# Tracked dual-arm humanoid robot

## Who needs it, and why
- Fire brigades and plant crews who must turn valves, open cabinets and carry off suspect objects where chemicals or radiation keep people out.
- An operator drives it by radio and sees the work through its cameras.
- We are a young company. The first five robots must be with users within six months, and we expect changes after every field trial.
- Volume: 40 a year.

## Getting there
- Folded for travel: at most 900 mm wide, 1,450 mm long and 1,800 mm high.
- Mass: at most 500 kg.
- Speed: at least 1 m/s on the flat.
- Climbs a 15° ramp, folded and with empty hands.
- Passes over hoses and debris 50 mm high between its tracks.

## Doing the work
- Two arms, each lifting 25 kg with the arm straight out and level, both at once, and keeping it there.
- Hands reach an object on the floor ahead of the tracks, and a valve 2.5 m up.
- Each hand grips objects up to 110 mm wide and doesn't drop 25 kg if power fails.
- Users' own tools must fit the wrist: ISO 9409-1-50-4-M6.

## Power and surroundings
- 48 V battery; four hours at a mean of 1,200 W.
- Works outdoors in rain.

## Safety
- Emergency stops on the robot and on the remote.
- No limb may sink when power is cut.
- It must not tip over, whatever the operator asks.

# The design

## What the reach and the doorway ask

From shoulder to grip I plan an arm of 0.87 m with the hand open. A valve at 2.5 m then needs a shoulder at 1.63 m. The travel height of 1.8 m, with a head 0.30 m above the shoulder, allows only 1.50 m. So the torso must rise. To reach the floor it must also bow, from a hip no higher than about 0.87 m.

The hardest load is 25 kg in each hand, arms level. Nearly shut, a hand holds its load 0.893 m from the shoulder: 25 × 9.81 × 0.893 = 219 N m an arm, before the arm's own weight.

| Choice | Options | Outcome |
|---|---|---|
| Lift | Telescopic column | Between a deck at 0.52 m and a hip at 0.87 m there is 0.35 m for a stroke of 0.32 m. That takes three stages or more, or the battery's room in the hull. Loses. |
| | Folding leg, two links of 475 mm | The hip rises from 0.87 to 1.45 m. Chosen. |
| Knee drive | Electric cylinder on a 100 mm crank | Over 133° of travel its lever falls to 40 mm at the ends; 1,200 N m then needs 30 kN. Loses. |
| | Hollow reducer on the axis | Same torque at every angle. Chosen. |
| Arm gears | Sized to hold 25 kg level all day | The wrist takes the elbow's gear, the elbow the shoulder's, and the shoulder a fourth, larger size. Each step loads the next joint. Loses. |
| | Sized for the lift; brakes hold | Three sizes. Chosen. |

## Keeping it on its tracks

With both arms level and forward, the loads hang 0.69 m ahead of the front road wheels: 50 × 9.81 × 0.694 = 340 N m of tipping. The 52 kg battery therefore lies at the rear, 0.64 m behind those wheels, and gives back 327 N m. Amidships it would give 92 N m less.

That doesn't cover every pose. A safety controller works out the moments at the leg's base and knee, and stops any move that would pass 1,200 N m. I estimate a tipping factor of 1.6 forward at that limit.

## Torque, axis by axis

Arm joints use strain wave gears at 160:1, leg and waist cycloidal reducers at 161:1. Needs include an estimated share for the limbs' weight.

| Axis | Need, N m | Rated / peak | Brake through gear |
|---|---|---|---|
| Wrist, forearm twist | 101 | 64 / 120 | 128 |
| Elbow, arm twist | 165 | 120 / 229 | 240 |
| Shoulder | 271 | 215 / 484 | 400 |
| Hip, upright | 542 | 460 / 1,150 | 1,932 |
| Waist, torso bowed | 530 | 460 / 1,150 | 1,932 |
| Knee | 1,200 limit | 720 / 1,800 | 3,542 |
| Leg base | 1,200 limit | 780 / 1,950 | 3,542 |

The shoulder motor gives 1.8 × 160 × 0.75 = 216 N m, which matches its gear. A full load held level takes these arm joints above rated torque but not above peak, so a long hold goes to the brakes.

Each arm joint's output rides on a crossed roller bearing. A diamond-coated shim lies under each hub. At the wrist, eight M4 screws at about 5 kN on a 12 mm radius hold 72 N m at a friction of 0.15, too little for the 120 N m peak; at 0.5 they hold 240.

The limbs are lightly stressed. The forearm tube, 74 over 60 mm, sees 165 N m / 22,600 mm³ = 7 MPa away from its holes. The thigh's drive plate sees about 45 MPa at 1,200 N m. At a hole three times that, 135 MPa, is far below 7075's yield of about 500; fatigue there is still to be worked out.

## Hands that hold without power

Two parallelogram fingers open to 126 mm. An M10 screw pulls a crosshead with about 4,700 N; its 3° lead angle locks itself. Nearly shut, each finger presses with 2,350 × 15.8 / 71.7 = 518 N, or an estimated 425 N after friction. At a friction of 0.6 two pads hold 510 N, twice the load's weight. Below 0.29, as oil can make it, 25 kg slips unless it has a handle. Seats in the blades close under a handle.

## Tracks

A ten-tooth sprocket at a 60 mm pitch and 660°/s gives 1.1 m/s. Two gearmotors of 130 N m pull 2.7 kN at the belt. A 15° ramp asks 450 × 9.81 × sin 15° = 1.14 kN plus rolling drag. Three rollers a side ride on sprung swing arms with 17 mm of travel.

## What the main families are made of

At 40 a year, with changes after each trial, no piece gets a mould or die.

| Pieces | Material | Process and what it asks |
|---|---|---|
| Hull, pedestal, bulkheads, hatches | S235 | Laser, fold, weld; slots locate the pedestal |
| Track frames, swing arms | S355 | Laser; arm bosses reamed after welding. One roller on a sill puts an estimated 255 MPa on the frame |
| Deck, lids, leg well | 5052 | Laser, fold, weld; nose and tail separate, so the brake reaches each bend |
| Leg side plates and cheeks | 7075 drive side, 6061 idle side | Milled from plate |
| Arm housings, necks, palms | 7075 | Turned, then milled |
| Leg motor housings | 6061 | Turned, then drilled |
| Hubs, race clamps | 42CrMo4 | Turned; holes and threads follow on the mill |
| Axles, pivot pins | C45 | Turned |
| Head, chest, abdomen, arm covers | PA12 | Nylon powder printing, painted; head and chest walls 2.5 mm |
| Window, visor, trim | Acrylic, 2 mm | Laser |
| Gaskets | NBR | Laser |

Gears, motors, brakes, bearings, belts, battery, cameras and the drives of leg and tracks are bought. The arm joints' ring-shaped drive boards are our own.

## Cables through moving joints

A 48 V trunk climbs the leg from drive to drive, with slack at each joint, and passes the hollow waist. Arm looms run through the hollow gears, and over the idle side of the bending joints. The wrist cameras' leads hang in an outer conduit of 845 mm; the longest reach takes an estimated 820. So thin a margin must be checked over the arm's whole range, and the conduit lengthened if it pulls.

## Keeping rain out

The leg stands in a closed trough, clamped on a gasket and drained by a hose. A liner with its own drain fills the neck opening. The battery's flange shuts its bulkhead on a gasket.

## Assembly and service

Joints are built and tested on the bench. Then come hull, tracks, electrics and deck; the leg goes on dowels and is screwed from below; torso and arms follow, and the shells close last. The battery slides out behind the rear hatch. A separate lid over fuses and contactors comes off in any leg position.

## Check against the brief

- **Width, length, height:** met: 803, 1,305 and 1,609 mm, over screw heads, fingertips and stop button.
- **Mass:** budget 450 kg; to be weighed.
- **Speed:** met, 1.1 m/s.
- **Ramp:** pull is enough; stability to be tested.
- **Debris:** met, 64 mm under the swing arms.
- **25 kg an arm, level:** within peak torque, then held on brakes; to be tested. The knee sees an estimated 1,120 N m, too near its 1,200 limit to count as met before the limbs are weighed; if they take it over, they must be lightened.
- **Floor and 2.5 m:** met with empty hands: the fingertips reach 0.89 m below a shoulder bowed to 0.87 m, and the grip reaches 2.74 m up.
- **Grip:** opening met, 126 mm; hold without power to be tested.
- **Tool face:** met: threads, pilot, dowel place and the standard's 63 mm across. Only a skirt behind the face is 72 mm wide, to cover the bearing cap's screws; a whole flange of that width would be 9 mm over the standard. The dowel is pressed into the hand and leaves with it; left in the flange, it would ask a hole of every tool. Changing tools means opening the hand first.
- **Four hours:** 48 × 100 / 1,200 = 4.0 h from a full discharge, with no reserve: missed in the cold or with age, and to be tested. It needs a second pack, sized for cold and age, in the hull's front, where the motion controller must make way: gearmotors and pedestal leave the first no room to grow. Its weight comes out of the 50 kg left below the limit; both room and weight must still be checked.
- **Rain:** missed, and to be tested once mended; the joints' covers have no seals yet. Each needs a gasket that keeps water off the drive behind it, screws all round to squeeze it, and a seal where a loom comes in; the hip's cover is open behind and below, so its drive needs a sealed lid of its own. The deck's lids need gaskets too, and the chest, open at its seams and shoulders, needs sealed boxes for its board and computer.
- **Chemicals and radiation:** not shown; users must name the substances and the dose, and seals, plastics and electronics must then be checked against them.
- **Radio and cameras:** the robot has both, but the remote has no screen; it needs one, and the radio's range is to be tested.
- **Stops and sinking limbs:** met: stop buttons on tail, back and remote, and a brake on every joint of arms, leg, waist and head. Without one the head could nod, and a turned head could swing down when the torso is bowed. An estimated 2 kg at 0.1 m asks 2 N m; the brake in each head servo holds 0.05 × 100 = 5 N m. It makes the servos 48 mm long instead of 36, which widens the neck yoke and raises the head by 12 mm.
- **Tipping:** missed; the limit must be lower on slopes and while driving. For that the safety controller has a tilt sensor and is told the tracks' speed, but limits for every direction have still to be worked out, and then tested. The model below has none of the changes still asked for, here or under the weak spots; all of them must be in it before any robot is released.
- **First five in six months, 40 a year:** no tooling to wait for; delivery of bought gears to be tested. The changes asked for here must fit into the same six months, which is still to be planned.

Weak spots still open: bowed fully, with both loads hanging, the knee nears its limit (an estimated 740 + 437 N m), so the loads can't be reached out from there; users have yet to say what they must lift off the floor. With both loads it exceeds its rated torque even when folded; how long motor and gear bear that must be worked out. The output bearings' moment ratings need confirming. Only the battery has a flameproof case, so the robot must stay out of explosive gas. The hull needs a gas detector that stops it driving further in, well before the mixture can ignite, and has the battery switch off inside its case if the gas still thickens. Which gases it must know, where it draws them in and how it reaches the battery's switch have still to be worked out.

design.py (build123d, millimetres) builds the pieces and their assembly, and ends with product, the parts list, where each made piece names the folder of its shop programs. Its other words: bodies: what moves as one, the first standing still; joins: how the copies of a body hold; joints: a tree, each at 0 in the pose drawn; stops: copies that meet at the end of a range; loops: pins that close a linkage; couples: gears, screws, belts and cables; followers: pushed along until they touch; springs: their two ends; cables: drawn only; order: each copy with the way it comes from, and how far; show: about six seconds of the product at work; limbs: a latch, tab or flap that bends as part of its piece; yearly: how many are made in a year; spec: the ratings, loads, sizes and flows of such a product; drives: what moves each axis; tools: tool points with their payload. Part 1 of 6:

FILE: design.py
import functools
import math
from collections import defaultdict
from types import SimpleNamespace

from build123d import *


# ---------------------------------------------------------------- skeleton
DECK_Z = 520
BASE_Y, BASE_Z = -232, 495  # the leg's base axis
LINK = 475  # shin and thigh, axis to axis
SHIN_ANGLE, THIGH_ANGLE = 28, 18.5  # above the horizontal
WAIST_UP = 100  # hip axis to the waist's output face
SHOULDER_UP, SHOULDER_OUT = 341, 232  # from the waist face
NECK_UP = 143  # shoulder axis to the head's tilt axis
UPPER_ARM, FOREARM = 295, 224
ELBOW_ANGLE = {1: 42, -1: 44}
SIDES = {1: "left", -1: "right"}

UP = (Align.CENTER, Align.CENTER, Align.MIN)
DOWN = (Align.CENTER, Align.CENTER, Align.MAX)
CUT = Mode.SUBTRACT


def sin(degrees):
    return math.sin(math.radians(degrees))


def cos(degrees):
    return math.cos(math.radians(degrees))


def tan(degrees):
    return math.tan(math.radians(degrees))


KNEE_Y, KNEE_Z = BASE_Y + LINK * cos(SHIN_ANGLE), BASE_Z + LINK * sin(SHIN_ANGLE)
HIP_Y, HIP_Z = KNEE_Y - LINK * cos(THIGH_ANGLE), KNEE_Z + LINK * sin(THIGH_ANGLE)


# ---------------------------------------------------------------- sketches and features that many pieces use
def frame(origin, z=(0, 0, 1), x=None):
    """A place whose z axis, and x axis if given, point as stated."""
    z = Vector(z).normalized()
    x = Vector(x) if x is not None else Vector(1, 0, 0) if abs(z.X) < 0.9 else Vector(0, 1, 0)
    return Plane(origin, x - z * x.dot(z), z).location


def ring_of(radius, count, start=0.0):
    """Points on a bolt circle."""
    return [(radius * cos(start + 360 * k / count), radius * sin(start + 360 * k / count)) for k in range(count)]


def mirrored(points):
    """Half an outline, closed by its mirror image about the second axis."""
    return [*points, *[(-p[0], *p[1:]) for p in reversed(points) if p[0]]]


def rim(points):
    """The closed wire through points (u, v) or (u, v, corner radius)."""
    edges, ends = [], []
    for before, p, after in zip([points[-1], *points], points, [*points[1:], points[0]]):
        here = Vector(p[0], p[1])
        a, b = (Vector(before[0], before[1]) - here).normalized(), (Vector(after[0], after[1]) - here).normalized()
        radius, half = p[2] if len(p) > 2 else 0, a.get_angle(b) / 2
        back = radius / tan(half)
        ends.append((here + a * back, here + (a + b).normalized() * (radius / sin(half) - radius) if radius else None, here + b * back))
    for (start, mid, end), (following, _, _) in zip(ends, [*ends[1:], ends[0]]):
        if mid is not None:
            edges.append(Edge.make_three_point_arc(start, mid, end))
        if (following - end).length > 1e-6:
            edges.append(Edge.make_line(end, following))
    return Wire(edges)


def outline(points, plane=Plane.XY):
    """The sketch inside rim(points), on a plane and facing the same way."""
    face = Face(rim(points))
    return plane * (face if face.normal_at().Z > 0 else Face(rim(points[::-1])))


def rectangle(u0, u1, v0, v1, radius=0):
    return [(u0, v0, radius), (u1, v0, radius), (u1, v1, radius), (u0, v1, radius)]


def half_section(points):
    """The sketch that a turned piece is revolved from: corners (diameter, z) or (diameter, z, chamfer)."""
    corners = []
    for before, p, after in zip([points[-1], *points], points, [*points[1:], points[0]]):
        here = Vector(p[0] / 2, p[1])
        ways = [(Vector(q[0] / 2, q[1]) - here).normalized() * p[2] for q in (before, after)] if len(p) > 2 else [Vector()]
        corners += [((here + way).X, (here + way).Y) for way in ways]
    return outline(corners, Plane.XZ)


def sleeve(outer, inner, z0, z1, edge=0.0):
    """The half section of a plain ring."""
    return half_section([(d, z, edge) if edge and d else (d, z) for d, z in ((inner, z0), (outer, z0), (outer, z1), (inner, z1))])


def prism(points, plane, start, end):
    """A body to cut or trim with: an outline pushed along its plane's normal."""
    return Solid.extrude(outline(points, plane.offset(start)), plane.z_dir * (end - start))


def even(rows, count):
    """Rows at even steps, on curves that pass through the given ones and never overshoot them."""
    steps = [max(abs(v - u) for u, v in zip(a, b)) for a, b in zip(rows, rows[1:])]
    rates = [[(v - u) / h for u, v in zip(a, b)] for a, b, h in zip(rows, rows[1:], steps)]
    slopes = [rates[0], *([2 * p * q / (p + q) if p * q > 0 else 0 for p, q in zip(a, b)] for a, b in zip(rates, rates[1:])), rates[-1]]
    out = []
    for i in range(count):
        s, k = i * sum(steps) / (count - 1), 0
        while k < len(steps) - 1 and s > steps[k]:
            s, k = s - steps[k], k + 1
        t, h = s / steps[k], steps[k]
        out.append([(1 + 2 * t) * (1 - t) ** 2 * a + t * (1 - t) ** 2 * h * p + t * t * (3 - 2 * t) * b + t * t * (t - 1) * h * q for a, b, p, q in zip(rows[k], rows[k + 1], slopes[k], slopes[k + 1])])
    return out


def oval(z, half, front, back, mid, n_front, n_back):
    """A level section, widest at y = mid; n is 2 for an ellipse and 6 for a nearly square half."""
    edges = []
    for depth, n in ((front - mid, n_front), (back - mid, n_back)):
        reach = [(abs(cos(a)) ** n + abs(sin(a)) ** n) ** (-1 / n) for a in range(0, 181, 15)]
        points = [Vector(half * r * cos(15 * k), mid + depth * r * sin(15 * k), z) for k, r in enumerate(reach)]
        edges.append(Edge.make_spline(points, [Vector(0, depth, 0), Vector(0, -depth, 0)]))
    return Wire(edges)


def stacked(rows, wall=0.0, count=14):
    """A smooth body through ovals, rows (z, half width, front, back, mid, n front, n back); with wall, the room inside it."""
    rows = even(rows, count)
    near = [(rows[max(k - 1, 0)], rows[min(k + 1, count - 1)]) for k in range(count)]
    inward = [[wall * math.hypot(1, (b[i] - a[i]) / (b[0] - a[0])) for i in (1, 2, 3)] for a, b in near]
    return Solid.make_loft([oval(r[0], r[1] - w[0], r[2] + w[1], r[3] - w[2], *r[4:]) for r, w in zip(rows, inward)])


def folded(facets, bends, thickness, edge):
    """One sheet of a shell of flat facets (corners on the outside, anticlockwise). bends gives pairs of facets their inner radius; other meeting edges are seams.
    Its cut edges are broken by edge, but for the roots of the seams."""
    own = {i for pair in bends for i in pair}
    facets = [[Vector(p) for p in facet] for facet in facets]
    normals = [(f[1] - f[0]).cross(f[2] - f[1]).normalized() for f in facets]
    solids, lines = [], {}
    for i, (facet, normal) in enumerate(zip(facets, normals)):
        sides = []
        for a, b in zip(facet, [*facet[1:], facet[0]]):
            k = next((k for k, other in enumerate(facets) if k != i and all(any((p - q).length < 0.01 for q in other) for p in (a, b))), None)
            radius = bends.get((i, k), bends.get((k, i), 0))
            back = 0 if k is None else tan(normal.get_angle(normals[k]) / 2) * (thickness + radius) + 0.15 * (k in own and not radius)
            along = (b - a).normalized()
            sides.append((a + normal.cross(along) * back, along, k))
        corners = [p + u * ((q - p).cross(v).dot(normal) / u.cross(v).dot(normal)) for (p, u, _), (q, v, _) in zip([sides[-1], *sides], sides)]
        lines.update({(i, k): (a, b) for (_, _, k), a, b in zip(sides, corners, [*corners[1:], corners[0]])})
        if i in own:
            flat = Solid.extrude(Face(Wire.make_polygon(corners)), normal * -thickness)
            cut = [(a + b) / 2 - normal * depth for (_, _, k), a, b in zip(sides, corners, [*corners[1:], corners[0]]) if (i, k) not in bends and (k, i) not in bends
                   for depth in ((0, thickness) if k is None else (0,))]
            solids.append(flat.chamfer(edge, None, [e for e in flat.edges() if any((e.center() - p).length < 0.01 for p in cut)]) if edge else flat)
    for (i, k), radius in bends.items():
        (a, b), (d, c) = lines[i, k], lines[k, i]
        along = (b - a).normalized()
        a, b = a + along * max(0, (c - a).dot(along)), b + along * min(0, (d - b).dot(along))
        edge = Face(Wire.make_polygon([a, b, b - normals[i] * thickness, a - normals[i] * thickness]))
        solids.append(Solid.revolve(edge, normals[i].get_angle(normals[k]), Axis(a - normals[i] * (thickness + radius), normals[i].cross(normals[k]))))
    return solids


# ---------------------------------------------------------------- screws, their holes, and bearings
# Cap screws are of class 12.9; every screw that goes into metal is set with threadlocker.
PITCH = {2.5: 0.45, 3: 0.5, 4: 0.7, 5: 0.8, 6: 1, 8: 1.25, 10: 1.5, 12: 1.75}
CORE = {2.5: 2.05, 3: 2.5, 4: 3.3, 5: 4.2, 6: 5, 8: 6.8, 10: 8.5, 12: 10.2}  # tap drills
CLEAR = {2.5: 2.9, 3: 3.4, 4: 4.5, 5: 5.5, 6: 6.6, 8: 9, 10: 11, 12: 13.5}  # ISO 273 medium
HEAD_D = {2.5: 4.5, 3: 5.5, 4: 7, 5: 8.5, 6: 10, 8: 13, 10: 16, 12: 18}  # ISO 4762
SPOT = {2.5: 5, 3: 5.9, 4: 7.5, 5: 9, 6: 11, 8: 14, 10: 17, 12: 20}  # counterbores
KEY = {2.5: 2, 3: 2.5, 4: 3, 5: 4, 6: 5, 8: 6, 10: 8, 12: 10}
SMALL_KEY = {3: 2, 4: 2.5, 5: 3, 6: 4, 8: 5, 10: 6}  # ISO 7380 and ISO 10642
SUNK = 0.6  # a countersunk head lies this far under a round face
LEAD_IN = 0.5
SHEET_EDGE, MILLED_EDGE = 0.3, 0.5  # cut edges that a hand meets are broken by this much before coating
SLIP, MILLED_SLIP = 0.04, 0.1  # off the diameter of a spigot that is turned, and of one that the mill touches
RING_FIT, TIGHT, DRIVE_FIT = 0.01, 0.02, 0.06  # on the diameter: k5 under a rotor bearing, a pressed seat, and one that carries torque
PIN_FIT = 0.01  # an m6 pull dowel in its reamed hole
GLUE_GAP = 0.06
ORIGIN = [(0, 0)]


def holes(at, points, *wall):
    """Cuts a hole at each point of a place, into its -z; wall lists (diameter, depth) from the mouth down."""
    tool = Solid.revolve(half_section([(0, -wall[0][1]), *[(d, -depth) for d, depth in wall], (0, -wall[-1][1])]), 360, Axis.Z)
    add([at * Pos(*p) * tool for at in (at if isinstance(at, list) else [at]) for p in points], mode=CUT)


def drilled(at, points, d, depth, lead=0):
    holes(at, points, (d, -lead), (d, depth))


def tapped(at, points, m, screw_depth, lead=0):
    """Blind thread for a screw that reaches so deep: the tap runs two pitches further, and the drill two more."""
    depth = round(screw_depth + 2 * PITCH[m], 1)
    holes(at, points, (m, -lead), (m, depth), (CORE[m], depth), (CORE[m], depth + 2 * PITCH[m]))


def counterbored(at, points, m, seat, depth):
    holes(at, points, (SPOT[m], 0), (SPOT[m], seat), (CLEAR[m], seat), (CLEAR[m], depth))


def countersunk(at, points, m, depth, sunk=0):
    top = 2.24 * m + 2 * sunk
    holes(at, points, (top, 0), (CLEAR[m], (top - CLEAR[m]) / 2), (CLEAR[m], depth))


def break_rims(faces, edge):
    """Breaks the outline of each face. With an edge of 0 the piece stays as the laser leaves it."""
    if edge:
        chamfer([e for face in faces for e in face.outer_wire().edges()], edge)


def break_openings(face, edge):
    if edge:
        chamfer([e for wire in face.inner_wires() for e in wire.edges()], edge)


def both_sides(plate):
    faces = plate.faces().sort_by(Axis.Z)
    return faces[0], faces[-1]


def radial(d, z, angles):
    """Places on a cylinder of that diameter, each with z pointing outward."""
    return [frame((d / 2 * cos(a), d / 2 * sin(a), z), (cos(a), sin(a), 0), (0, 0, 1)) for a in angles]


def above(z):
    return Pos(0, 0, z)


def below(z):
    """A level place that is drilled from underneath; x stays, y is mirrored."""
    return Location((0, 0, z), (180, 0, 0))


def hexagon_socket(across, top, depth):
    add(prism(ring_of(across / 2 / cos(30), 6), Plane.XY, top - depth, top), mode=CUT)


def make_cap_screw(m, length):  # ISO 4762
    with BuildPart() as screw:
        revolve(half_section([(0, -length), (m, -length, 0.1 * m), (m, 0), (HEAD_D[m], 0), (HEAD_D[m], m, 0.1 * m), (0, m)]), Axis.Z)
        hexagon_socket(KEY[m], m, 0.55 * m)
    return screw.part


def make_button_screw(m, length):  # ISO 7380
    with BuildPart() as screw:
        revolve(half_section([(0, -length), (m, -length, 0.1 * m), (m, 0), (1.9 * m, 0), (1.9 * m, 0.08 * m), (1.5 * m, 0.35 * m), (0.8 * m, 0.55 * m), (0, 0.55 * m)]), Axis.Z)
        hexagon_socket(SMALL_KEY[m], 0.55 * m, 0.33 * m)
    return screw.part


def make_sunk_screw(m, length):  # ISO 10642
    with BuildPart() as screw:
        revolve(half_section([(0, -length), (m, -length, 0.1 * m), (m, -0.62 * m), (2.24 * m, 0), (0, 0)]), Axis.Z)
        hexagon_socket(SMALL_KEY[m], 0, 0.38 * m)
    return screw.part


def make_set_screw(m, length):  # ISO 4026
    with BuildPart() as screw:
        revolve(half_section([(0, -length), (m, -length, 0.075 * m), (m, 0), (0, 0)]), Axis.Z)
        hexagon_socket(m / 2, 0, 0.6 * m)
    return screw.part


def make_dowel(d, length):  # ISO 2338 and ISO 8734, m6
    with BuildPart() as dowel:
        revolve(sleeve(d, 0, 0, length, 0.08 * d), Axis.Z)
    return dowel.part


def make_pull_dowel(d, length):  # ISO 8735: a thread for the puller, and a flat that lets the air out of a blind hole
    m = d - 2
    with BuildPart() as dowel:
        add(make_dowel(d, length))
        drilled(above(length), ORIGIN, CORE[m], 2.5 * m)
        add(prism(rectangle(d / 2 - 0.1, d, -d, d), Plane.XY, 0, length), mode=CUT)
    return dowel.part


INSERT_L = 6


def make_insert(m):  # heat-set, brass
    with BuildPart() as insert:
        revolve(sleeve(m + 1, m, -INSERT_L, 0), Axis.Z)
    return insert.part


# bore, outside, width, grams
BEARINGS = {"6803": (17, 26, 5, 8), "6004": (20, 42, 12, 69), "6806": (30, 42, 7, 26),
            "KA025": (63.5, 76.2, 6.35, 59), "KA030": (76.2, 88.9, 6.35, 68), "KA035": (88.9, 101.6, 6.35, 82), "KA047": (120.65, 133.35, 6.35, 104),
            "RB3010": (30, 55, 10, 120), "RB4010": (40, 65, 10, 160), "RB6013": (60, 90, 13, 300)}


def race(kind, gap):
    """Where the two rings of a bearing part: the balls or rollers are drawn as a ridge on the inner ring."""
    bore, outside, width, _ = BEARINGS[kind]
    section = outside - bore
    d, ridge = bore + section * (0.46 if kind.startswith("RB") else 0.32) + gap, 0.18 * min(section / 2, width)
    return [(d, 0), (d, width / 2 - ridge), (d + 2 * ridge, width / 2), (d, width / 2 + ridge), (d, width)]


def make_inner_ring(kind):
    bore, _, width, _ = BEARINGS[kind]
    with BuildPart() as ring:
        revolve(half_section([*race(kind, 0), (bore, width, 0.2), (bore, 0, 0.2)]), Axis.Z)
    return ring.part


def make_outer_ring(kind):
    _, outside, width, _ = BEARINGS[kind]
    with BuildPart() as ring:
        revolve(half_section([*race(kind, 0.1), (outside, width, 0.3), (outside, 0, 0.3)]), Axis.Z)
    return ring.part


# ---------------------------------------------------------------- outer bodies
SHELL = 2.5  # wall of the sintered covers
SEAM = 0.6  # each shell stands this far from the parting plane

# Chest, about the middle of the shoulder axis. A row is one leaning section:
# y at the brow and at the hem, half width at the top and at the hem, top, corner radius.
BROW_Z, HEM_Z = 16, -200
CHEST = [(-168, -95, 109, 114, 24, 28), (-162, -90, 117, 120, 38, 30), (-140, -74, 127, 124, 58, 30), (-90, -40, 142, 129, 79, 24), (-20, 0, 154, 131, 90, 18),
         (60, 55, 161, 131, 100, 16), (115, 104, 162, 129, 116, 16), (137, 122, 158, 125, 116, 16), (145, 129, 148, 116, 108, 16)]
CHEST_HEM = [(-200, HEM_Z), (-62, HEM_Z), (0, -152), (45, -178), (200, -196), (200, -300), (-200, -300)]  # what is cut away below, seen from the side


def chest_plane(brow, hem):
    """A leaning plane of the chest: origin at the brow, u to the left, v up, facing forward."""
    rise = Vector(0, brow - hem, BROW_Z - HEM_Z).normalized()
    return Plane((0, brow, BROW_Z), (1, 0, 0), Vector(1, 0, 0).cross(rise))


@functools.cache
def chest_body(wall=0):
    rows, sections = even(CHEST, 16), []
    for k, (brow, hem, top_half, hem_half, top, radius) in enumerate(rows):
        shift = wall * (1 - 2 * k / (len(rows) - 1))
        plane = chest_plane(brow + shift, hem + shift)
        high, low = (top - wall - BROW_Z) / plane.y_dir.Z, (HEM_Z - 20 - wall - BROW_Z) / plane.y_dir.Z
        sections.append(plane * rim(mirrored([(hem_half - wall, low), (top_half - wall, high, radius - wall)])))
    return Solid.make_loft(sections)


# Abdomen, about the waist face: z, half width, front, back, widest line, fullness of front and back.
ABDOMEN = [(6, 88, -88, 88, 0, 2, 2), (40, 96, -91, 91, 0, 2.3, 2.3), (90, 110, -91, 98, 0, 2.8, 2.8), (140, 122, -88, 108, 0, 3.4, 3.4), (170, 125, -90, 112, 0, 3.6, 3.6), (204, 126, -92, 114, 0, 3.6, 3.6)]

# Head, about its tilt axis, rows as for the abdomen.
HEAD = [(-40, 46, -116, 50, -20, 2.8, 2.3), (-5, 58, -124, 68, -10, 2.7, 2.3), (30, 66, -132, 80, 0, 2.6, 2.3), (65, 68, -140, 86, 0, 2.5, 2.3), (100, 64, -143, 84, -5, 2.4, 2.2),
        (122, 56, -132, 72, -15, 2.3, 2.1), (140, 43, -108, 52, -22, 2.2, 2), (151, 27, -78, 26, -25, 2, 2), (156, 9, -44, -6, -25, 2, 2)]
FACE = Plane((0, -133, 87), (1, 0, 0), (0, -cos(12), -sin(12)))  # the flat that carries the visor; origin at the visor's top
JAW = [(-160, -31), (-82, -31), (-34, 15, 20), (30, 15, 20), (110, 42), (110, -80), (-160, -80)]  # what is cut away below, seen from the side
EAR_Y, EAR_Z, EAR_OUT = 32, 60, 93
CROWN = [(-170, 104), (-95, 104), (-40, 118), (30, 128), (110, 112), (110, 200), (-170, 200)]  # the grey cap's lower edge, seen from the side
CROWN_RIM, CROWN_PANEL, CROWN_GROOVE = (2, 10), (24, -126), (1.8, 1.4)  # the shell's rim under it: height and width; the cap's middle panel: half width and front; its groove: width and depth

# Pelvis, about the hip axis: z, half width, front, back, corner cut.
PELVIS = [(-78, 120, -62, 40, 8), (-55, 127, -93, 62, 12), (-10, 132, -97, 82, 14), (66, 132, -102, 86, 14), (86, 128, -98, 86, 14), (104, 114, -88, 88, 14)]


def pelvis_body(wall=0):
    rows = [(z - wall * (z == PELVIS[-1][0]), half - wall, front + wall, back - wall, cut) for z, half, front, back, cut in PELVIS]
    if wall:  # open below
        z, half, front, back, cut = rows[0]
        rows[0] = (z - 0.5, half, front + wall, back - wall, cut)
    return Solid.make_loft([Plane.XY.offset(z) * rim(mirrored([(half - cut, front), (half, front + cut), (half, back - cut), (half - cut, back)])) for z, half, front, back, cut in rows], ruled=True)


# Deck shell, about the floor's centre.
DECK_T = 2.28
DECK_TOP, DECK_RIM = (296, 514), (391, 592)  # half width and half length of the flat top and of the skirt
DECK_EAVE, DECK_SIDE_HEM, DECK_NOSE_HEM = 465, 407, 374
DECK_CORNER = (312, 500)  # where the cut corner meets the nose and the side


def deck_facets():
    """0 is the top; 1 to 6 are the nose's slope and skirt, one side's slope and skirt, and two corners; 7 to 12 lie opposite."""
    (tx, ty), (rx, ry), (cx, cy) = DECK_TOP, DECK_RIM, DECK_CORNER
    hip = ((cx - tx) / (rx - cx) + (ry - ty) / (ry - cy)) / ((rx - tx) / (rx - cx) + (ry - ty) / (ry - cy))
    ax, ay, az = tx + hip * (rx - tx), ty + hip * (ry - ty), DECK_Z + hip * (DECK_EAVE - DECK_Z)
    low = DECK_NOSE_HEM + 11
    half = [[(tx, -ty, DECK_Z), (-tx, -ty, DECK_Z), (-ax, -ay, az), (-cx, -ry, DECK_EAVE), (cx, -ry, DECK_EAVE), (ax, -ay, az)],
            [(cx, -ry, DECK_EAVE), (-cx, -ry, DECK_EAVE), (-cx, -ry, low), (40 - cx, -ry, DECK_NOSE_HEM), (cx - 40, -ry, DECK_NOSE_HEM), (cx, -ry, low)],
            [(tx, ty, DECK_Z), (tx, -ty, DECK_Z), (ax, -ay, az), (rx, -cy, DECK_EAVE), (rx, cy, DECK_EAVE), (ax, ay, az)],
            [(rx, cy, DECK_EAVE), (rx, -cy, DECK_EAVE), (rx, -cy, DECK_SIDE_HEM), (rx, cy, DECK_SIDE_HEM)],
            [(cx, -ry, DECK_EAVE), (cx, -ry, low), (rx, -cy, DECK_SIDE_HEM), (rx, -cy, DECK_EAVE), (ax, -ay, az)],
            [(-cx, -ry, low), (-cx, -ry, DECK_EAVE), (-ax, -ay, az), (-rx, -cy, DECK_EAVE), (-rx, -cy, DECK_SIDE_HEM)]]
    return [[(tx, ty, DECK_Z), (-tx, ty, DECK_Z), (-tx, -ty, DECK_Z), (tx, -ty, DECK_Z)], *half, *[[(-x, -y, z) for x, y, z in facet] for facet in half]]


# Tracks, seen from the side: y, z and radius of what the belt runs on.
TRACK_X, TRACK_W = 325, 150
CARCASS, TREAD = 12, 14
CORDS = 9.5  # from the inner face to the steel cords, where belt and sprocket have their 60 mm pitch
BELT = CARCASS + TREAD
WHEEL_R, ROLLER_R = 72, 58
IDLER, SPROCKET = (-502, 250, WHEEL_R), (409, 236, 86)  # the run is 43 pitches; the idler slides back over the front wheel without touching it
END_WHEELS = [(-462, BELT + WHEEL_R, WHEEL_R), (372, BELT + ROLLER_R, ROLLER_R)]
BELT_RUN = [*END_WHEELS, SPROCKET, IDLER]
TREADS = 43


def belt_spans(out=0.0):
    """The straight runs of the belt, out from its inner face: start, end and outward direction."""
    spans = []
    for (y0, z0, r0), (y1, z1, r1) in zip(BELT_RUN, [*BELT_RUN[1:], BELT_RUN[0]]):
        angle = math.degrees(math.atan2(z1 - z0, y1 - y0) - math.acos((r0 - r1) / math.hypot(y1 - y0, z1 - z0)))
        normal = Vector(cos(angle), sin(angle))
        spans.append((Vector(y0, z0) + normal * (r0 + out), Vector(y1, z1) + normal * (r1 + out), normal))
    return spans


def belt_line(out=0.0):
    spans, edges = belt_spans(out), []
    for (start, end, _), (following, _, _) in zip(spans, [*spans[1:], spans[0]]):
        edges += [Edge.make_line(start, end), Edge.make_tangent_arc(end, (end - start).normalized(), following)]
    return Wire(edges)


# ---------------------------------------------------------------- arm joints, three sizes
# A joint's z axis points to its output; z = 0 is the face of the motor housing that seats the circular spline.
RATIO = 160
SHAFT_D, SHAFT_BORE, SHAFT_SHOULDER = 17, 14, 19.5  # rotor shaft, for 6803 bearings
ROTOR_SEAT_D, ROTOR_SEAT_W, SEAT_LIP, LIP_BORE = 26, 5, 1, 23
WALL = ROTOR_SEAT_W + SEAT_LIP  # front bearing boss and rear plate
FRONT_WEB, FRONT_BOSS = 3, 31  # the boss stands inside the coils, which leaves the motor its length
WASHER_ROOM, WASHER_SET, STACK_PLAY = 1, 0.2, 0.4  # the rear rotor bearing floats on a wave washer, and the rear plate stands clear of the stator
FRONT_SEAT_D = ROTOR_SEAT_D + 0.02  # retaining compound holds the front rotor bearing against the wave generator's thrust, which reverses
SHIM_T = 0.1  # friction shim between a hub and its link
TUBE_D, TUBE_WALL, TUBE_BUSH_L = 12.7, 0.9, 6
RING_SEAT, SHAFT_TAIL = 4, 1  # each encoder ring is bonded over this length; a rotor shaft ends this far inside its brake
TUBE_SEAT = (0.1, RING_SEAT + 0.3)  # ground off the tube's tail, for the output encoder ring: on the diameter, and how long
NIP = 0.1  # left open under race clamp and bearing cap, so that their screws squeeze the narrowest bearing too
FLOAT, IDLE_SLIP = 0.6, 0.04  # an idle bearing's outer ring slides in its seat
PILOT, RUNNING_GAP = 1, 0.5  # a link's recess on the hub; its gap to the bearing cap
SEAL_W, DOWEL_DEPTH, DOWEL_PLAY = 4, 4, 0.3
CUP_PIN_ROOM = 0.08  # off the free end of a flexspline's dowels: more than its hole pattern and the hub's can differ
BOARD_D, BOARD_BORE, BOARD_T, BOARD_GAP, BOARD_PARTS, BOARD_CIRCLE = 53, 13, 1.6, 5, 4, 46
BOARD_HOLES = ring_of(BOARD_CIRCLE / 2, 3, 60)
MOTOR_PADS = [(22.7, y) for y in (-5.2, 1.5, 8.2)]  # plated holes for the motor leads
MOTOR_RING, MOTOR_TRACK = (40, 31), 35.65  # 28 pairs of 2 mm poles on this diameter; they pass their sensor at 6 m/s at most, and it follows 20
OUTPUT_RING, OUTPUT_TRACKS = 30, (26.08, 18.88)  # master of 32 pairs of 1.28 mm poles, and its nonius
PLATE_SCREWS = (30, 150, 270)
RING_SCREWS, HUB_SCREWS, CUP_PINS = 12, 8, 4  # as the gear sets are drilled
FIN_SCREWS, FIN_GRIP = (-44, -17), 3.8  # where fins and the camera are screwed to a housing
BUSH_HOLE, BUSH_L = 7, 6  # where a joint's loom passes a wall
CAMERA_INLET = -50  # where the wrist camera's lead passes the wall of a size 20 twist housing
SOCKET_HOLES = [(x * 39.5 * cos(a), y * 39.5 * sin(a)) for a in (40, 72) for x in (-1, 1) for y in (-1, 1)]  # the upper arm is bolted to the shoulder base endwise
SOCKET_SCREW, SOCKET_GRIP = 25, 12.2
SEAL_GRIP, LIP_GRIP = 0.2, 0.6  # on the diameter: a seal in its bore, and its lip on the hub


def joint_size(**given):
    j = SimpleNamespace(**given)
    j.inner, j.outer, j.width, _ = BEARINGS[j.bearing]
    j.cup_end = j.spline_w + j.cup
    j.race = j.cup_end + j.clamp
    j.front = j.race + j.width + j.lip
    j.face = j.front + RUNNING_GAP + PILOT  # the output face
    j.stack_top = -FRONT_WEB - 0.5 - j.coil
    j.stack_end = j.stack_top - j.stack
    j.plate = j.stack_end - j.coil - 0.5
    j.brake_top = j.plate - WALL
    j.brake_end = j.brake_top - j.brake_w
    j.board = j.brake_end - BOARD_GAP
    j.rear = j.board - BOARD_T - BOARD_PARTS - 1.4 - j.spigot
    j.ring_holes = ring_of(j.ring_circle / 2, RING_SCREWS, 180 / RING_SCREWS)
    j.cup_holes = ring_of(j.cup_circle / 2, HUB_SCREWS)
    j.cup_pins = ring_of(j.cup_pin_circle / 2, CUP_PINS, 180 / HUB_SCREWS)
    j.hub_m, j.hub_holes = j.m + 1, ring_of(j.hub_circle / 2, HUB_SCREWS, 180 / HUB_SCREWS)
    j.dowel = ring_of(j.dowel_circle / 2, 2, 45)
    j.spigot_angles = [360 * k / j.spigot_screws for k in range(j.spigot_screws)]
    j.pin_angles = [a + j.pin_turn for a in j.spigot_angles]
    j.shaft, j.bore, j.tube, j.board_circle, j.board_holes, j.proud, j.discs = SHAFT_D, SHAFT_BORE, TUBE_D, BOARD_CIRCLE, BOARD_HOLES, 0, 1
    j.motor_ring, j.output_ring = MOTOR_RING, OUTPUT_RING
    j.idle_d = BEARINGS[j.idle][0]
    return j


# High-torque gear sets. Rated is the gear's limit for its mean load or what the motor gives through it at 75 %, whichever is less; peak is the gear's limit for starts and stops.
SIZES = {
    20: joint_size(n=20, od=74, m=3, rated=64, peak=120, gear_grams=280, spline_d=70, spline_w=7.5, ring_circle=62, ring_screw=45, ring_grip=4.7, teeth_d=50.8, cup=21.3, boss=32, boss_t=4.5,
                   cup_bore=16, cup_circle=24, cup_m=4, cup_screw=12, cup_pin_circle=24, cup_pin=10, clamp=2.3, hub_circle=24, dowel_circle=31, hub_grip=5.5, bearing="RB3010", hub=38, seal=48, lip=4.2,
                   motor=60, stack=13, coil=4.5, air_gap=43, drum=33, torque=0.65, motor_grams=(170, 52), brake_d=52, brake_w=10, brake=0.8, board_screw=20,
                   spigot=14, spigot_m=5, spigot_screws=4, spigot_screw=16, pin=(5, 14), pin_turn=22.5, idle="KA025", middle=0, gap=38, neck_m=4, neck_at=16, neck_grip=6.4),
    25: joint_size(n=25, od=88, m=4, rated=120, peak=229, gear_grams=420, spline_d=85, spline_w=10, ring_circle=75, ring_screw=50, ring_grip=6, teeth_d=63.5, cup=21.8, boss=40, boss_t=5.5,
                   cup_bore=20, cup_circle=30, cup_m=6, cup_screw=14, cup_pin_circle=34, cup_pin=12, clamp=2.3, hub_circle=32, dowel_circle=40, hub_grip=6.6, bearing="RB4010", hub=48, seal=58, lip=5,
                   motor=70, stack=14, coil=4.5, air_gap=51, drum=40, torque=1, motor_grams=(245, 74), brake_d=60, brake_w=10, brake=1.5, board_screw=20,
                   spigot=14, spigot_m=5, spigot_screws=0, pin_turn=0, idle="KA030", middle=3, gap=38, neck_m=5, neck_at=17, neck_grip=8),
    32: joint_size(n=32, od=114, m=5, rated=215, peak=484, gear_grams=890, spline_d=110, spline_w=14, ring_circle=100, ring_screw=65, ring_grip=11.5, teeth_d=81.3, cup=23.8, boss=52, boss_t=7,
                   cup_bore=26, cup_circle=40, cup_m=8, cup_screw=20, cup_pin_circle=45, cup_pin=16, clamp=4, hub_circle=42, dowel_circle=58, hub_grip=8.5, bearing="RB6013", hub=68, seal=80, lip=5,
                   motor=85, stack=17, coil=5, air_gap=63, drum=51, torque=1.8, motor_grams=(410, 122), brake_d=72, brake_w=14, brake=2.5, board_screw=25,
                   spigot=16, spigot_m=6, spigot_screws=6, spigot_screw=25, pin=(6, 24), pin_turn=30, idle="KA035", middle=6.5, gap=53, neck_m=6, neck_at=26, neck_grip=11),
}
IDLE_W = 6.35


def housing_inside(j, end):
    """Spline seat, front wall, coil room and stator seat, from the front to the rear."""
    lip = j.spline_w / 2 - 0.1
    return [(j.od, lip), (j.spline_d, lip, 0.3), (j.spline_d, 0), (LIP_BORE, 0), (LIP_BORE, -SEAT_LIP), (FRONT_SEAT_D, -SEAT_LIP), (FRONT_SEAT_D, -WALL, 0.3),
            (FRONT_BOSS, -WALL), (FRONT_BOSS, -FRONT_WEB), (j.motor - 3, -FRONT_WEB), (j.motor - 3, j.stack_top), (j.motor, j.stack_top), (j.motor, end, LEAD_IN)]


def housing_holes(j):
    tapped(above(0), j.ring_holes, j.m, j.ring_grip)
    countersunk(radial(j.od, j.plate - WALL / 2, PLATE_SCREWS), ORIGIN, 3, (j.od - j.motor) / 2 + 1, SUNK)


def neck_entry(j):
    """Where the screws of a neck enter the barrel."""
    return math.sqrt((j.od / 2) ** 2 - j.neck_at ** 2)


def neck_places(j, z):
    return [frame((neck_entry(j), y, z), (1, 0, 0)) for y in (-j.neck_at, j.neck_at)]


def neck_spot(j):
    """Diameter and depth of the spot face that each of a neck's threads starts on; the neck's saddle covers it."""
    return j.neck_m + 1.5, round(neck_entry(j) - math.sqrt((j.od / 2) ** 2 - (j.neck_at + CLEAR[j.neck_m] / 2) ** 2), 1)


def socket_holes(j, z):
    """Round a socket: screws hold it on its spigot, and pull dowels between them take the bending and the torque."""
    # Socket and spigot are screwed together bare, each dowel hole is drilled and reamed through both in one pass, and the two are marked as a pair.
    countersunk(radial(j.od, z, j.spigot_angles), ORIGIN, j.spigot_m, (j.od - j.motor) / 2 + 1, SUNK)
    drilled(radial(j.od, z, j.pin_angles), ORIGIN, j.pin[0] - PIN_FIT, (j.od - j.motor) / 2 + 1, 0.5)


def make_twist_housing(j):
    """Housing of a joint that turns about its link: the rear end is a socket for the link's spigot."""
    with BuildPart() as housing:
        revolve(half_section([*housing_inside(j, j.rear), (j.od, j.rear, LEAD_IN)]), Axis.Z)
        housing_holes(j)
        if j.spigot_screws:
            socket_holes(j, j.rear + j.spigot / 2)
        else:
            tapped(below(j.rear) * Rot(0, 0, 90), SOCKET_HOLES, j.spigot_m, SOCKET_GRIP)
        if j.n < 32:
            tapped([p for z in FIN_SCREWS for p in radial(j.od, z, (0, 180))], ORIGIN, 3, FIN_GRIP, 0.5)
        if j.n == 20:
            drilled(radial(j.od, CAMERA_INLET, [90]), ORIGIN, BUSH_HOLE, (j.od - j.motor) / 2 + 1, 1)
    return housing.part


def make_barrel_housing(j):
    """Housing of a bending joint: it carries a neck on its side and the idle bearing on its tail."""
    shoulder = j.middle - j.gap + RUNNING_GAP
    seat = shoulder - RUNNING_GAP
    with BuildPart() as housing:
        revolve(half_section([*housing_inside(j, seat - IDLE_W), (j.idle_d + TIGHT, seat - IDLE_W, LEAD_IN), (j.idle_d + TIGHT, seat), (j.idle_d + 3, seat), (j.idle_d + 3, shoulder), (j.od, shoulder, LEAD_IN)]), Axis.Z)
        housing_holes(j)
        drilled(neck_places(j, j.middle - j.neck_at), ORIGIN, j.neck_m, neck_entry(j) - j.motor / 4, 3)
        drilled(neck_places(j, j.middle - j.neck_at), ORIGIN, *neck_spot(j), 3)
        drilled(radial(j.od, lead_exit(j), [0]), ORIGIN, BUSH_HOLE, (j.od - j.motor) / 2 + 1, 1)
    return housing.part


def lead_exit(j):
    """Where the cable leaves a barrel for its neck."""
    return max(j.brake_top - 3, j.middle - j.gap + 5)


def make_gear_spacer(j, neck=False):
    """A cone behind the cup's corner stands under the whole of the output bearing's seat."""
    lip, cup_room = j.spline_w / 2 + 0.1, round(j.teeth_d + 2.5)
    cone = (cup_room - j.seal) / 2
    with BuildPart() as spacer:
        revolve(half_section([(j.od, lip), (j.spline_d, lip, 0.3), (j.spline_d, j.spline_w), (cup_room, j.spline_w), (cup_room, j.cup_end + 0.8 - cone), (j.seal, j.cup_end + 0.8),
                              (j.seal, j.race), (j.outer, j.race), (j.outer, j.race + 2, 0.3), (j.od, j.race + 2, 0.3)]), Axis.Z)
        drilled(above(j.race + 2), j.ring_holes, CLEAR[j.m], j.race + 2 - j.spline_w)
        if neck:
            tapped(neck_places(j, j.middle + j.neck_at), ORIGIN, j.neck_m, j.neck_grip - PITCH[j.neck_m] / 2, 3)
            drilled(neck_places(j, j.middle + j.neck_at), ORIGIN, *neck_spot(j), 3)
    return spacer.part


def make_barrel_spacer(j):
    return make_gear_spacer(j, neck=True)


def make_bearing_cap(j):
    with BuildPart() as cap:
        revolve(half_section([(j.od, j.race + 2 + NIP, 0.3), (j.outer, j.race + 2 + NIP, 0.3), (j.outer, j.race + j.width), (j.seal, j.race + j.width), (j.seal, j.front, LEAD_IN), (j.od, j.front, LEAD_IN)]), Axis.Z)
        counterbored(above(j.front), j.ring_holes, j.m, j.front - j.ring_screw + j.ring_grip, j.front - j.race - 2)
    return cap.part


def pin_grip(j):
    """How far a flexspline's dowel reaches into the hub."""
    return j.cup_pin - j.boss_t - j.clamp


def make_stepped_dowel(j):
    """Its shank is pressed into the hub. Its free end is ground thinner, so that all four enter the flexspline's holes at once."""
    # High-strength anaerobic retaining compound fills that room while the flexspline is screwed down, and leaves no play.
    end, lead = j.m - CUP_PIN_ROOM, 0.08 * j.m
    with BuildPart() as dowel:
        revolve(half_section([(0, 0), (j.m, 0, lead), (j.m, pin_grip(j)), (end, pin_grip(j)), (end, j.cup_pin, lead), (0, j.cup_pin)]), Axis.Z)
    return dowel.part


def make_hub(j):
    tail, bore, back, end = j.cup_end - 3, TUBE_D + 0.1, j.race + NIP, j.face - SHIM_T
    with BuildPart() as hub:
        revolve(half_section([(bore, tail), (j.cup_bore - SLIP, tail, 0.3), (j.cup_bore - SLIP, back), (j.inner, back, 0.3), (j.inner, j.race + j.width), (j.hub, j.race + j.width), (j.hub, end, 0.3), (bore, end, 0.3)]), Axis.Z)
        tapped(below(back), j.cup_holes, j.cup_m, j.cup_screw - j.boss_t - j.clamp - NIP)
        drilled(below(back), [(x, -y) for x, y in j.cup_pins], j.m - TIGHT, pin_grip(j) + 1)
        tapped(above(j.face), j.hub_holes, j.hub_m, j.hub_grip)
        drilled(above(j.face), j.dowel, j.m, DOWEL_DEPTH + DOWEL_PLAY)
    return hub.part


def make_friction_shim(j):
    """Its diamond grains bite into hub and link, so that the hub's screws carry the gear's peak torque without slip."""
    with BuildPart() as shim:
        revolve(sleeve(j.hub - 1, SHAFT_BORE, -SHIM_T, 0), Axis.Z)
        drilled(above(0), j.hub_holes, CLEAR[j.hub_m], SHIM_T)
        drilled(above(0), j.dowel, CLEAR[j.m], SHIM_T)
    return shim.part


def hub_seat(j, at, floor, spot=0):
    """In a link: the pilot recess, dowel holes, screw holes and cable hole that mate with a hub. at lies on the hub's face and points into the link."""
    into = at * below(0)
    drilled(into * above(PILOT), ORIGIN, j.hub + SLIP, PILOT)
    drilled(into, [(x, -y) for x, y in j.dowel], j.m + 0.1, floor + spot if floor + spot < DOWEL_DEPTH + 1 else DOWEL_DEPTH + DOWEL_PLAY)
    drilled(into, ORIGIN, TUBE_D, floor + spot)
    if spot:
        counterbored(at * above(floor + spot), j.hub_holes, j.hub_m, spot, floor + spot)
    else:
        drilled(into, j.hub_holes, CLEAR[j.hub_m], floor)


def make_race_clamp(j):
    """Squeezes the output bearing's inner ring on the hub. The flexspline's screws and four hardened dowels pass through it."""
    with BuildPart() as clamp:
        revolve(sleeve(j.hub, j.cup_bore + 0.1, 0, j.clamp, 0.2), Axis.Z)
        drilled(above(j.clamp), j.cup_holes, CLEAR[j.cup_m], j.clamp)
        drilled(above(j.clamp), j.cup_pins, j.m + 0.03, j.clamp)
    return clamp.part


def tube_length(j):
    return round(j.face - j.brake_end + 3.5, 1)


def tube_seat_d(j):
    return round(j.tube - TUBE_SEAT[0], 3)


def make_cable_tube(j):
    bore, seat, step = j.tube - 2 * TUBE_WALL, tube_seat_d(j), TUBE_SEAT[1]
    with BuildPart() as tube:
        revolve(half_section([(bore, 0), (seat, 0), (seat, step), (j.tube, step), (j.tube, tube_length(j)), (bore, tube_length(j))]), Axis.Z)
    return tube.part


def make_tube_bush(j):
    """In the rotor shaft's tail; it centres the cable tube under the output encoder ring."""
    with BuildPart() as bush:
        revolve(sleeve(j.bore - GLUE_GAP, j.tube + 0.05, 0, TUBE_BUSH_L), Axis.Z)
    return bush.part


def make_wave_washer(kind):
    outside = BEARINGS[kind][1]
    with BuildPart() as washer:  # its waves aren't drawn
        revolve(sleeve(outside - 0.4, outside - 4, 0, WASHER_ROOM + WASHER_SET), Axis.Z)
    return washer.part


def make_rotor_shaft(j):
    drum, tail, d, shoulder = j.drum - GLUE_GAP, j.brake_end + SHAFT_TAIL, SHAFT_D + RING_FIT, j.plate + WASHER_ROOM
    with BuildPart() as shaft:
        revolve(half_section([(SHAFT_BORE, tail), (d, tail, 0.3), (d, shoulder), (SHAFT_SHOULDER, shoulder), (SHAFT_SHOULDER, j.stack_end), (drum, j.stack_end, LEAD_IN), (drum, j.stack_top), (drum + 3, j.stack_top),
                              (drum + 3, j.stack_top + 1.2), (SHAFT_SHOULDER, j.stack_top + 1.2), (SHAFT_SHOULDER, -WALL), (d, -WALL), (d, j.spline_w, 0.3), (SHAFT_BORE, j.spline_w)]), Axis.Z)
    return shaft.part


def make_rear_plate(j):
    """Carries the rear rotor bearing and the brake; its skirt keeps it square in the bore."""
    od, seat, skirt = j.motor - MILLED_SLIP, j.plate - ROTOR_SEAT_W, j.stack_end - STACK_PLAY
    with BuildPart() as plate:
        revolve(half_section([(od, skirt, 0.3), (j.motor - 3, skirt), (j.motor - 3, j.plate), (ROTOR_SEAT_D, j.plate, 0.3), (ROTOR_SEAT_D, seat), (LIP_BORE, seat), (LIP_BORE, j.brake_top), (od, j.brake_top, 0.3)]), Axis.Z)
        drilled(above(j.plate), BOARD_HOLES, 3, WALL)
        tapped(radial(od, j.plate - WALL / 2, PLATE_SCREWS), ORIGIN, 3, plate_screw(j) + SUNK - (j.od - j.motor) / 2, 0.5)
        with Locations((od / 2, 0, j.brake_top)):  # way for the motor leads and the cable
            Cylinder(5, j.stack_end - j.brake_top, align=UP, mode=CUT)
    return plate.part


def plate_screw(j):
    return {20: 12, 25: 12, 32: 20}[j.n]


def make_circular_spline(j):
    with BuildPart() as ring:
        revolve(sleeve(j.spline_d, j.teeth_d + 0.1, 0, j.spline_w, 0.4), Axis.Z)
        drilled(above(j.spline_w), j.ring_holes, CLEAR[j.m], j.spline_w)
    return ring.part


def make_flexspline(j):
    d, top = j.teeth_d - 0.2, j.cup_end
    with BuildPart() as cup:
        revolve(half_section([(d, 0.5), (d, top - 0.4, 2.5), (j.boss, top - 0.4), (j.boss, top), (j.cup_bore, top), (j.cup_bore, top - j.boss_t), (j.boss, top - j.boss_t), (j.boss, top - 1.2), (d - 1.6, top - 1.2, 2), (d - 1.6, 0.5)]), Axis.Z)
        drilled(above(top), j.cup_holes, CLEAR[j.cup_m], j.boss_t)
        drilled(above(top), j.cup_pins, j.m + 0.01, j.boss_t)
    return cup.part


def pressed_bore(j):
    """Of what is pressed on a rotor's shaft to turn with it."""
    return round(j.shaft + RING_FIT - DRIVE_FIT, 2)


def make_wave_generator(j):
    d, bore = j.teeth_d - 2, pressed_bore(j)
    with BuildPart() as plug:
        revolve(half_section([(bore, -SEAT_LIP), (SHAFT_SHOULDER, -SEAT_LIP), (SHAFT_SHOULDER, 0.7), (d, 0.7), (d, j.spline_w), (d - 3, j.spline_w), (d - 3, j.spline_w - 2), (d - 11, j.spline_w - 2), (d - 11, j.spline_w), (bore, j.spline_w)]), Axis.Z)
    return plug.part


def make_stator(j):
    coils, inner = j.motor - 4, j.air_gap + 2.6
    with BuildPart() as stator:
        revolve(half_section([(j.motor - GLUE_GAP, 0), (coils, 0), (coils, j.coil, 1.2), (inner, j.coil, 1.2), (inner, 0), (j.air_gap, 0), (j.air_gap, -j.stack), (inner, -j.stack),
                              (inner, -j.stack - j.coil, 1.2), (coils, -j.stack - j.coil, 1.2), (coils, -j.stack), (j.motor - GLUE_GAP, -j.stack)]), Axis.Z)
    return stator.part


def make_rotor(j):
    with BuildPart() as rotor:
        revolve(sleeve(j.air_gap - 1.2, j.drum, -j.stack - j.proud, j.proud), Axis.Z)
    return rotor.part


def disc_faces(j):
    """Where each of a brake's discs begins and ends, from the brake's foot."""
    return [(-2 - 4 * k, -4 - 4 * k) for k in range(j.discs)]


def make_brake_body(j):
    """Coil, armature and cover plate of the brake, with room for the discs between them."""
    bore, room = j.shaft + 5, j.board_circle - 6
    rooms = [p for top, low in disc_faces(j)[::-1] for p in ((bore, low - 0.1), (room, low - 0.1), (room, top + 0.1), (bore, top + 0.1))]
    with BuildPart() as body:
        revolve(half_section([(bore, 0), (j.brake_d, 0), (j.brake_d, -j.brake_w, 0.5), (bore, -j.brake_w), *rooms]), Axis.Z)
        drilled(above(0), j.board_holes, CLEAR[3], j.brake_w)
    return body.part


def make_brake_disc(j):
    """Its hub stands between the rear bearing's inner ring and the encoder ring."""
    hub, disc, start, end = j.shaft + 2.5, j.board_circle - 7, SEAT_LIP + WASHER_ROOM, SHAFT_TAIL + RING_SEAT - j.brake_w
    discs = [p for top, low in disc_faces(j) for p in ((hub, top), (disc, top), (disc, low), (hub, low))]
    with BuildPart() as rotor:
        revolve(half_section([(pressed_bore(j), start), (hub, start), *discs, (hub, end), (pressed_bore(j), end)]), Axis.Z)
    return rotor.part

# Both rings are bonded against a stop with medium-strength retaining compound, and come off warm with a puller.
def make_motor_encoder_ring(j):
    """The outer magnet track; the output's tracks run inside it, and the board reads both. Its hub reaches into the brake and stops on the brake's hub."""
    (outer, inner), bore, hub, top = j.motor_ring, j.shaft + GLUE_GAP, j.shaft + 4, 0.5 + SHAFT_TAIL + RING_SEAT
    with BuildPart() as ring:
        revolve(half_section([(bore, top), (hub, top), (hub, 0), (outer, 0), (outer, -3), (inner, -3), (inner, -1.5), (bore, -1.5)]), Axis.Z)
    return ring.part


def make_output_encoder_ring(j):
    """Its hub's lip stops on the end of the cable tube, and is broken where the cables pass."""
    bore, hub, lip, top = j.tube - TUBE_SEAT[0] + GLUE_GAP, j.tube + 2.8, j.tube - 2 * TUBE_WALL, RING_SEAT - 1.2
    with BuildPart() as ring:
        revolve(half_section([(bore, top), (hub, top), (hub, 0), (j.output_ring, 0), (j.output_ring, -1.2), (hub - 1, -1.2), (hub - 1, -1.8), (lip, -1.8, 0.4), (lip, -1.2), (bore, -1.2)]), Axis.Z)
    return ring.part


def make_seal(j):
    with BuildPart() as seal:
        revolve(half_section([(j.seal + SEAL_GRIP, 0), (j.hub + 1, 0), (j.hub - LIP_GRIP, -1.2), (j.hub + 2, -2.5), (j.hub + 2, -1.2), (j.seal - 2.4, -1.2), (j.seal - 2.4, -SEAL_W), (j.seal + SEAL_GRIP, -SEAL_W)]), Axis.Z)
    return seal.part


def make_board_spacer():
    with BuildPart() as spacer:
        revolve(sleeve(5, 3.2, 0, BOARD_GAP), Axis.Z)
    return spacer.part


def make_joint_board():
    with BuildPart() as board:
        with BuildSketch():
            Circle(BOARD_D / 2)
            Circle(BOARD_BORE / 2, mode=CUT)
            with Locations(*BOARD_HOLES):
                Circle(1.6, mode=CUT)
            with Locations(*MOTOR_PADS):
                Circle(0.7, mode=CUT)
        extrude(amount=BOARD_T)
    return board.part


# ---------------------------------------------------------------- arm links
NECK_SHOULDER = 4.5  # from a barrel to the end of the tube that stands on its neck
SHOULDER_BASE = (68, 86)  # the shoulder fork's base, from the roll axis
ROOT_WEB = 66  # from the roll axis to the floor of the shoulder root's socket
ELBOW_REACH = UPPER_ARM - (SHOULDER_BASE[1] - SIZES[25].rear + SIZES[25].face)  # twist hub to the next axis
WRIST_REACH = FOREARM - (SIZES[25].od / 2 + NECK_SHOULDER - SIZES[20].rear + SIZES[20].face)
ELBOW_FLEX, WRIST_FLEX = 130, 100
# The fork of a bending joint is two cheeks on a base. Sizes from the joint's middle; a cheek's arm points along +x.
FORKS = {
    20: SimpleNamespace(radius=42, face=51, seat=50.5, arm=8, half=21, near=45.5, far=WRIST_REACH + PILOT, m=5, screw=12, bolts=[(55, y) for y in (-6.5, 6.5)], dowels=[(55, y) for y in (-16, 16)],
                        cover_screws=[(44.5, y) for y in (-15.5, 15.5)], hub_screw=8),
    25: SimpleNamespace(radius=48, face=52.5, seat=51, arm=9, half=22, near=49, far=ELBOW_REACH + PILOT, m=5, screw=12, bolts=[(x, y) for x in (70, 84) for y in (-12, 12)], dowels=[(77, y) for y in (-17, 17)],
                        cover_screws=[(58, y) for y in (-14, 14)], hub_screw=10),
    32: SimpleNamespace(radius=55, face=65, seat=62.3, arm=10, half=37, near=SHOULDER_BASE[0], far=SHOULDER_BASE[1], m=6, screw=16, bolts=[(77, y) for y in (-21, -7, 7, 21)], dowels=[(77, y) for y in (-31, 31)],
                        cover_screws=[(60, y) for y in (-26, 26)], hub_screw=16),
}
COVER_T, COVER_ARM, COVER_RIM = 1.4, 4.8, 2.5  # a cheek cover's wall, its height on the arm, and its rim over the cheek
LOOM_ROOM, LOOM_CLEAR, CLIP_T, CLIP_L = 2.6, 1, 0.9, 2.4  # the loom is clipped under the cover, and passes this far over the board's screw heads
GROOVE_W, GROOVE_DEPTH = 8, 3.6  # for a joint's loom
BASE_FLOOR, BASE_SCREW = 6.5, 12  # a fork base under the heads of its hub screws
FORK_DOWEL = (5, 16)  # two hardened dowels carry the torque from the drive cheek into the base


def cheek_outline(f):
    """A disc with an arm."""
    with BuildSketch(mode=Mode.PRIVATE) as sketch:
        Circle(f.radius)
        add(outline([(0, -f.half), (f.far, -f.half, 4), (f.far, f.half, 4), (0, f.half)]))
        fillet(sketch.vertices().filter_by(lambda v: abs(math.hypot(v.X, v.Y) - f.radius) < 1e-4 and abs(abs(v.Y) - f.half) < 1e-4), 9)
    return sketch.sketch


def bolt_seat(j):
    """How far from the fork's middle the heads of a cheek's screws bear."""
    f = FORKS[j.n]
    return j.gap + f.arm - f.m - 0.1


def cheek_blank(j):
    f = FORKS[j.n]
    extrude(Plane.XY.offset(j.gap) * cheek_outline(f), f.arm)
    revolve(sleeve(2 * (f.radius - COVER_T - 0.3), 0, j.gap + f.arm, f.face), Axis.Z)
    counterbored(above(j.gap + f.arm), f.bolts, f.m, f.m + 0.1, f.arm)
    drilled(above(j.gap + f.arm), f.cover_screws, 3, f.arm)


def make_drive_cheek(j):
    f, hub = FORKS[j.n], j.face - j.middle
    with BuildPart() as cheek:
        cheek_blank(j)
        if hub - PILOT > j.gap + RUNNING_GAP:  # the bearing cap stands in the cheek
            drilled(below(j.gap), ORIGIN, j.od + 1, hub - PILOT - j.gap)
        else:
            drilled(below(j.gap), ORIGIN, j.hub + SLIP, hub - j.gap)
        hub_seat(j, above(hub), f.seat - hub, f.face - f.seat)
        drilled(above(j.gap + f.arm), f.dowels, FORK_DOWEL[0] + 0.03, f.arm)
    return cheek.part


def idle_seat(kind, at, thick):
    """at lies on the inner face of the plate that carries a joint's idle side."""
    seat = BEARINGS[kind][1] + IDLE_SLIP
    holes(at * below(0), ORIGIN, (seat + 2 * LEAD_IN, 0), (seat, LEAD_IN), (seat, IDLE_W + FLOAT), (seat - 5, IDLE_W + FLOAT), (seat - 5, thick))


def make_idle_cheek(j):
    f, outside = FORKS[j.n], BEARINGS[j.idle][1]
    with BuildPart() as cheek:
        cheek_blank(j)
        idle_seat(j.idle, above(j.gap), f.face - j.gap)
        extrude(outline(rectangle(outside / 2 - 8, f.radius, -GROOVE_W / 2, GROOVE_W / 2), Plane.XY.offset(j.gap + f.arm)), f.face, mode=CUT)
        drilled(above(j.gap + f.arm), [(f.near + 2, 0)], BUSH_HOLE, f.arm, f.face)
    return cheek.part


def make_cable_bush():
    with BuildPart() as bush:
        revolve(sleeve(BUSH_HOLE + DRIVE_FIT, BUSH_HOLE - 1, 0, BUSH_L), Axis.Z)
    return bush.part


def cover_ceiling(j):
    """From the fork's middle: the board with its screw heads, and the loom clear above them."""
    return j.middle - j.board + BOARD_T + 3 + LOOM_CLEAR + LOOM_ROOM


def cover_ring(j):
    return 1.45 * FORKS[j.n].radius


def loom_clips(j):
    """One outside the board's edge and one at the axis, where the loom leaves the cover for the board's socket."""
    return 4, max(BOARD_D / 2 + 0.5, cover_ring(j) / 2 - 4)


def make_cheek_cover(j):
    f, ring, ceiling = FORKS[j.n], cover_ring(j), cover_ceiling(j)
    low, top, arm_top = j.gap + f.arm, ceiling + COVER_T, j.gap + f.arm + COVER_ARM
    side, lip = GROOVE_W / 2, ceiling - LOOM_ROOM
    hook = [(side, ceiling + 0.5), (side, lip), (0.9, lip), (0.9, lip - CLIP_T), (side + 1.2, lip - CLIP_T), (side + 1.2, ceiling + 0.5)]
    with BuildPart() as cover:
        extrude(Plane.XY.offset(low) * cheek_outline(f), COVER_ARM)
        extrude(outline([(max(f.near + 7, f.far - 30), arm_top), (f.far, low + 1.6), (f.far + 1, low + 1.6), (f.far + 1, arm_top + 1)], Plane.XZ), f.radius, both=True, mode=CUT)
        revolve(half_section([(0, low), (2 * f.radius, low), (2 * f.radius, top, top - f.face - COVER_RIM), (ring + 2.4, top), (ring + 1.2, top - 0.8), (ring, top), (0, top)]), Axis.Z)
        room = 2 * (f.radius - COVER_T)
        holes(below(low), ORIGIN, (room, 0), (room, f.face + 0.2 - low), (ring - 2, ceiling - low))
        add([prism([(s * y, z) for y, z in hook], Plane.YZ, x, x + CLIP_L) for x in loom_clips(j) for s in SIDES])
        extrude(outline(rectangle(f.radius - 6, f.near + 5.5, -side, side), Plane.XY.offset(low)), COVER_ARM - COVER_T, mode=CUT)
        countersunk(above(arm_top), f.cover_screws, 3, COVER_ARM, 0.2)
    return cover.part


def fork_threads(j, to_z):
    """In a fork's base: the threads for both cheeks, and the drive side's dowel holes. to_z turns a distance from the joint's axis into the base's z."""
    f = FORKS[j.n]
    tapped([frame((side * j.gap, y, to_z(x)), (side, 0, 0)) for x, y in f.bolts for side in (-1, 1)], ORIGIN, f.m, f.screw - bolt_seat(j) + j.gap)
    drilled([frame((j.gap, y, to_z(x)), (1, 0, 0)) for x, y in f.dowels], ORIGIN, FORK_DOWEL[0] - TIGHT, FORK_DOWEL[1] - f.arm + DOWEL_PLAY)


def fork_base(j, d, saddle):
    """A fork's base on a twist hub: z = 0 on the hub's face, the bending axis along x above it."""
    f = FORKS[j.n]
    reach = f.far - PILOT
    with BuildPart() as base:
        revolve(half_section([(0, -PILOT), (d, -PILOT, LEAD_IN), (d, reach), (0, reach)]), Axis.Z)
        for side in (-1, 1):
            add(prism(rectangle(side * j.gap, side * d, -d, d), Plane.XY, -PILOT, reach), mode=CUT)
        extrude(outline([(y, reach - z, *r) for y, z, *r in saddle], Plane.YZ), d, both=True, mode=CUT)
        drilled(above(reach), ORIGIN, j.hub_circle + SPOT[j.hub_m] + 1, reach - BASE_FLOOR)
        hub_seat(j, above(0), BASE_FLOOR)
        fork_threads(j, lambda x: reach - x)
    return base.part
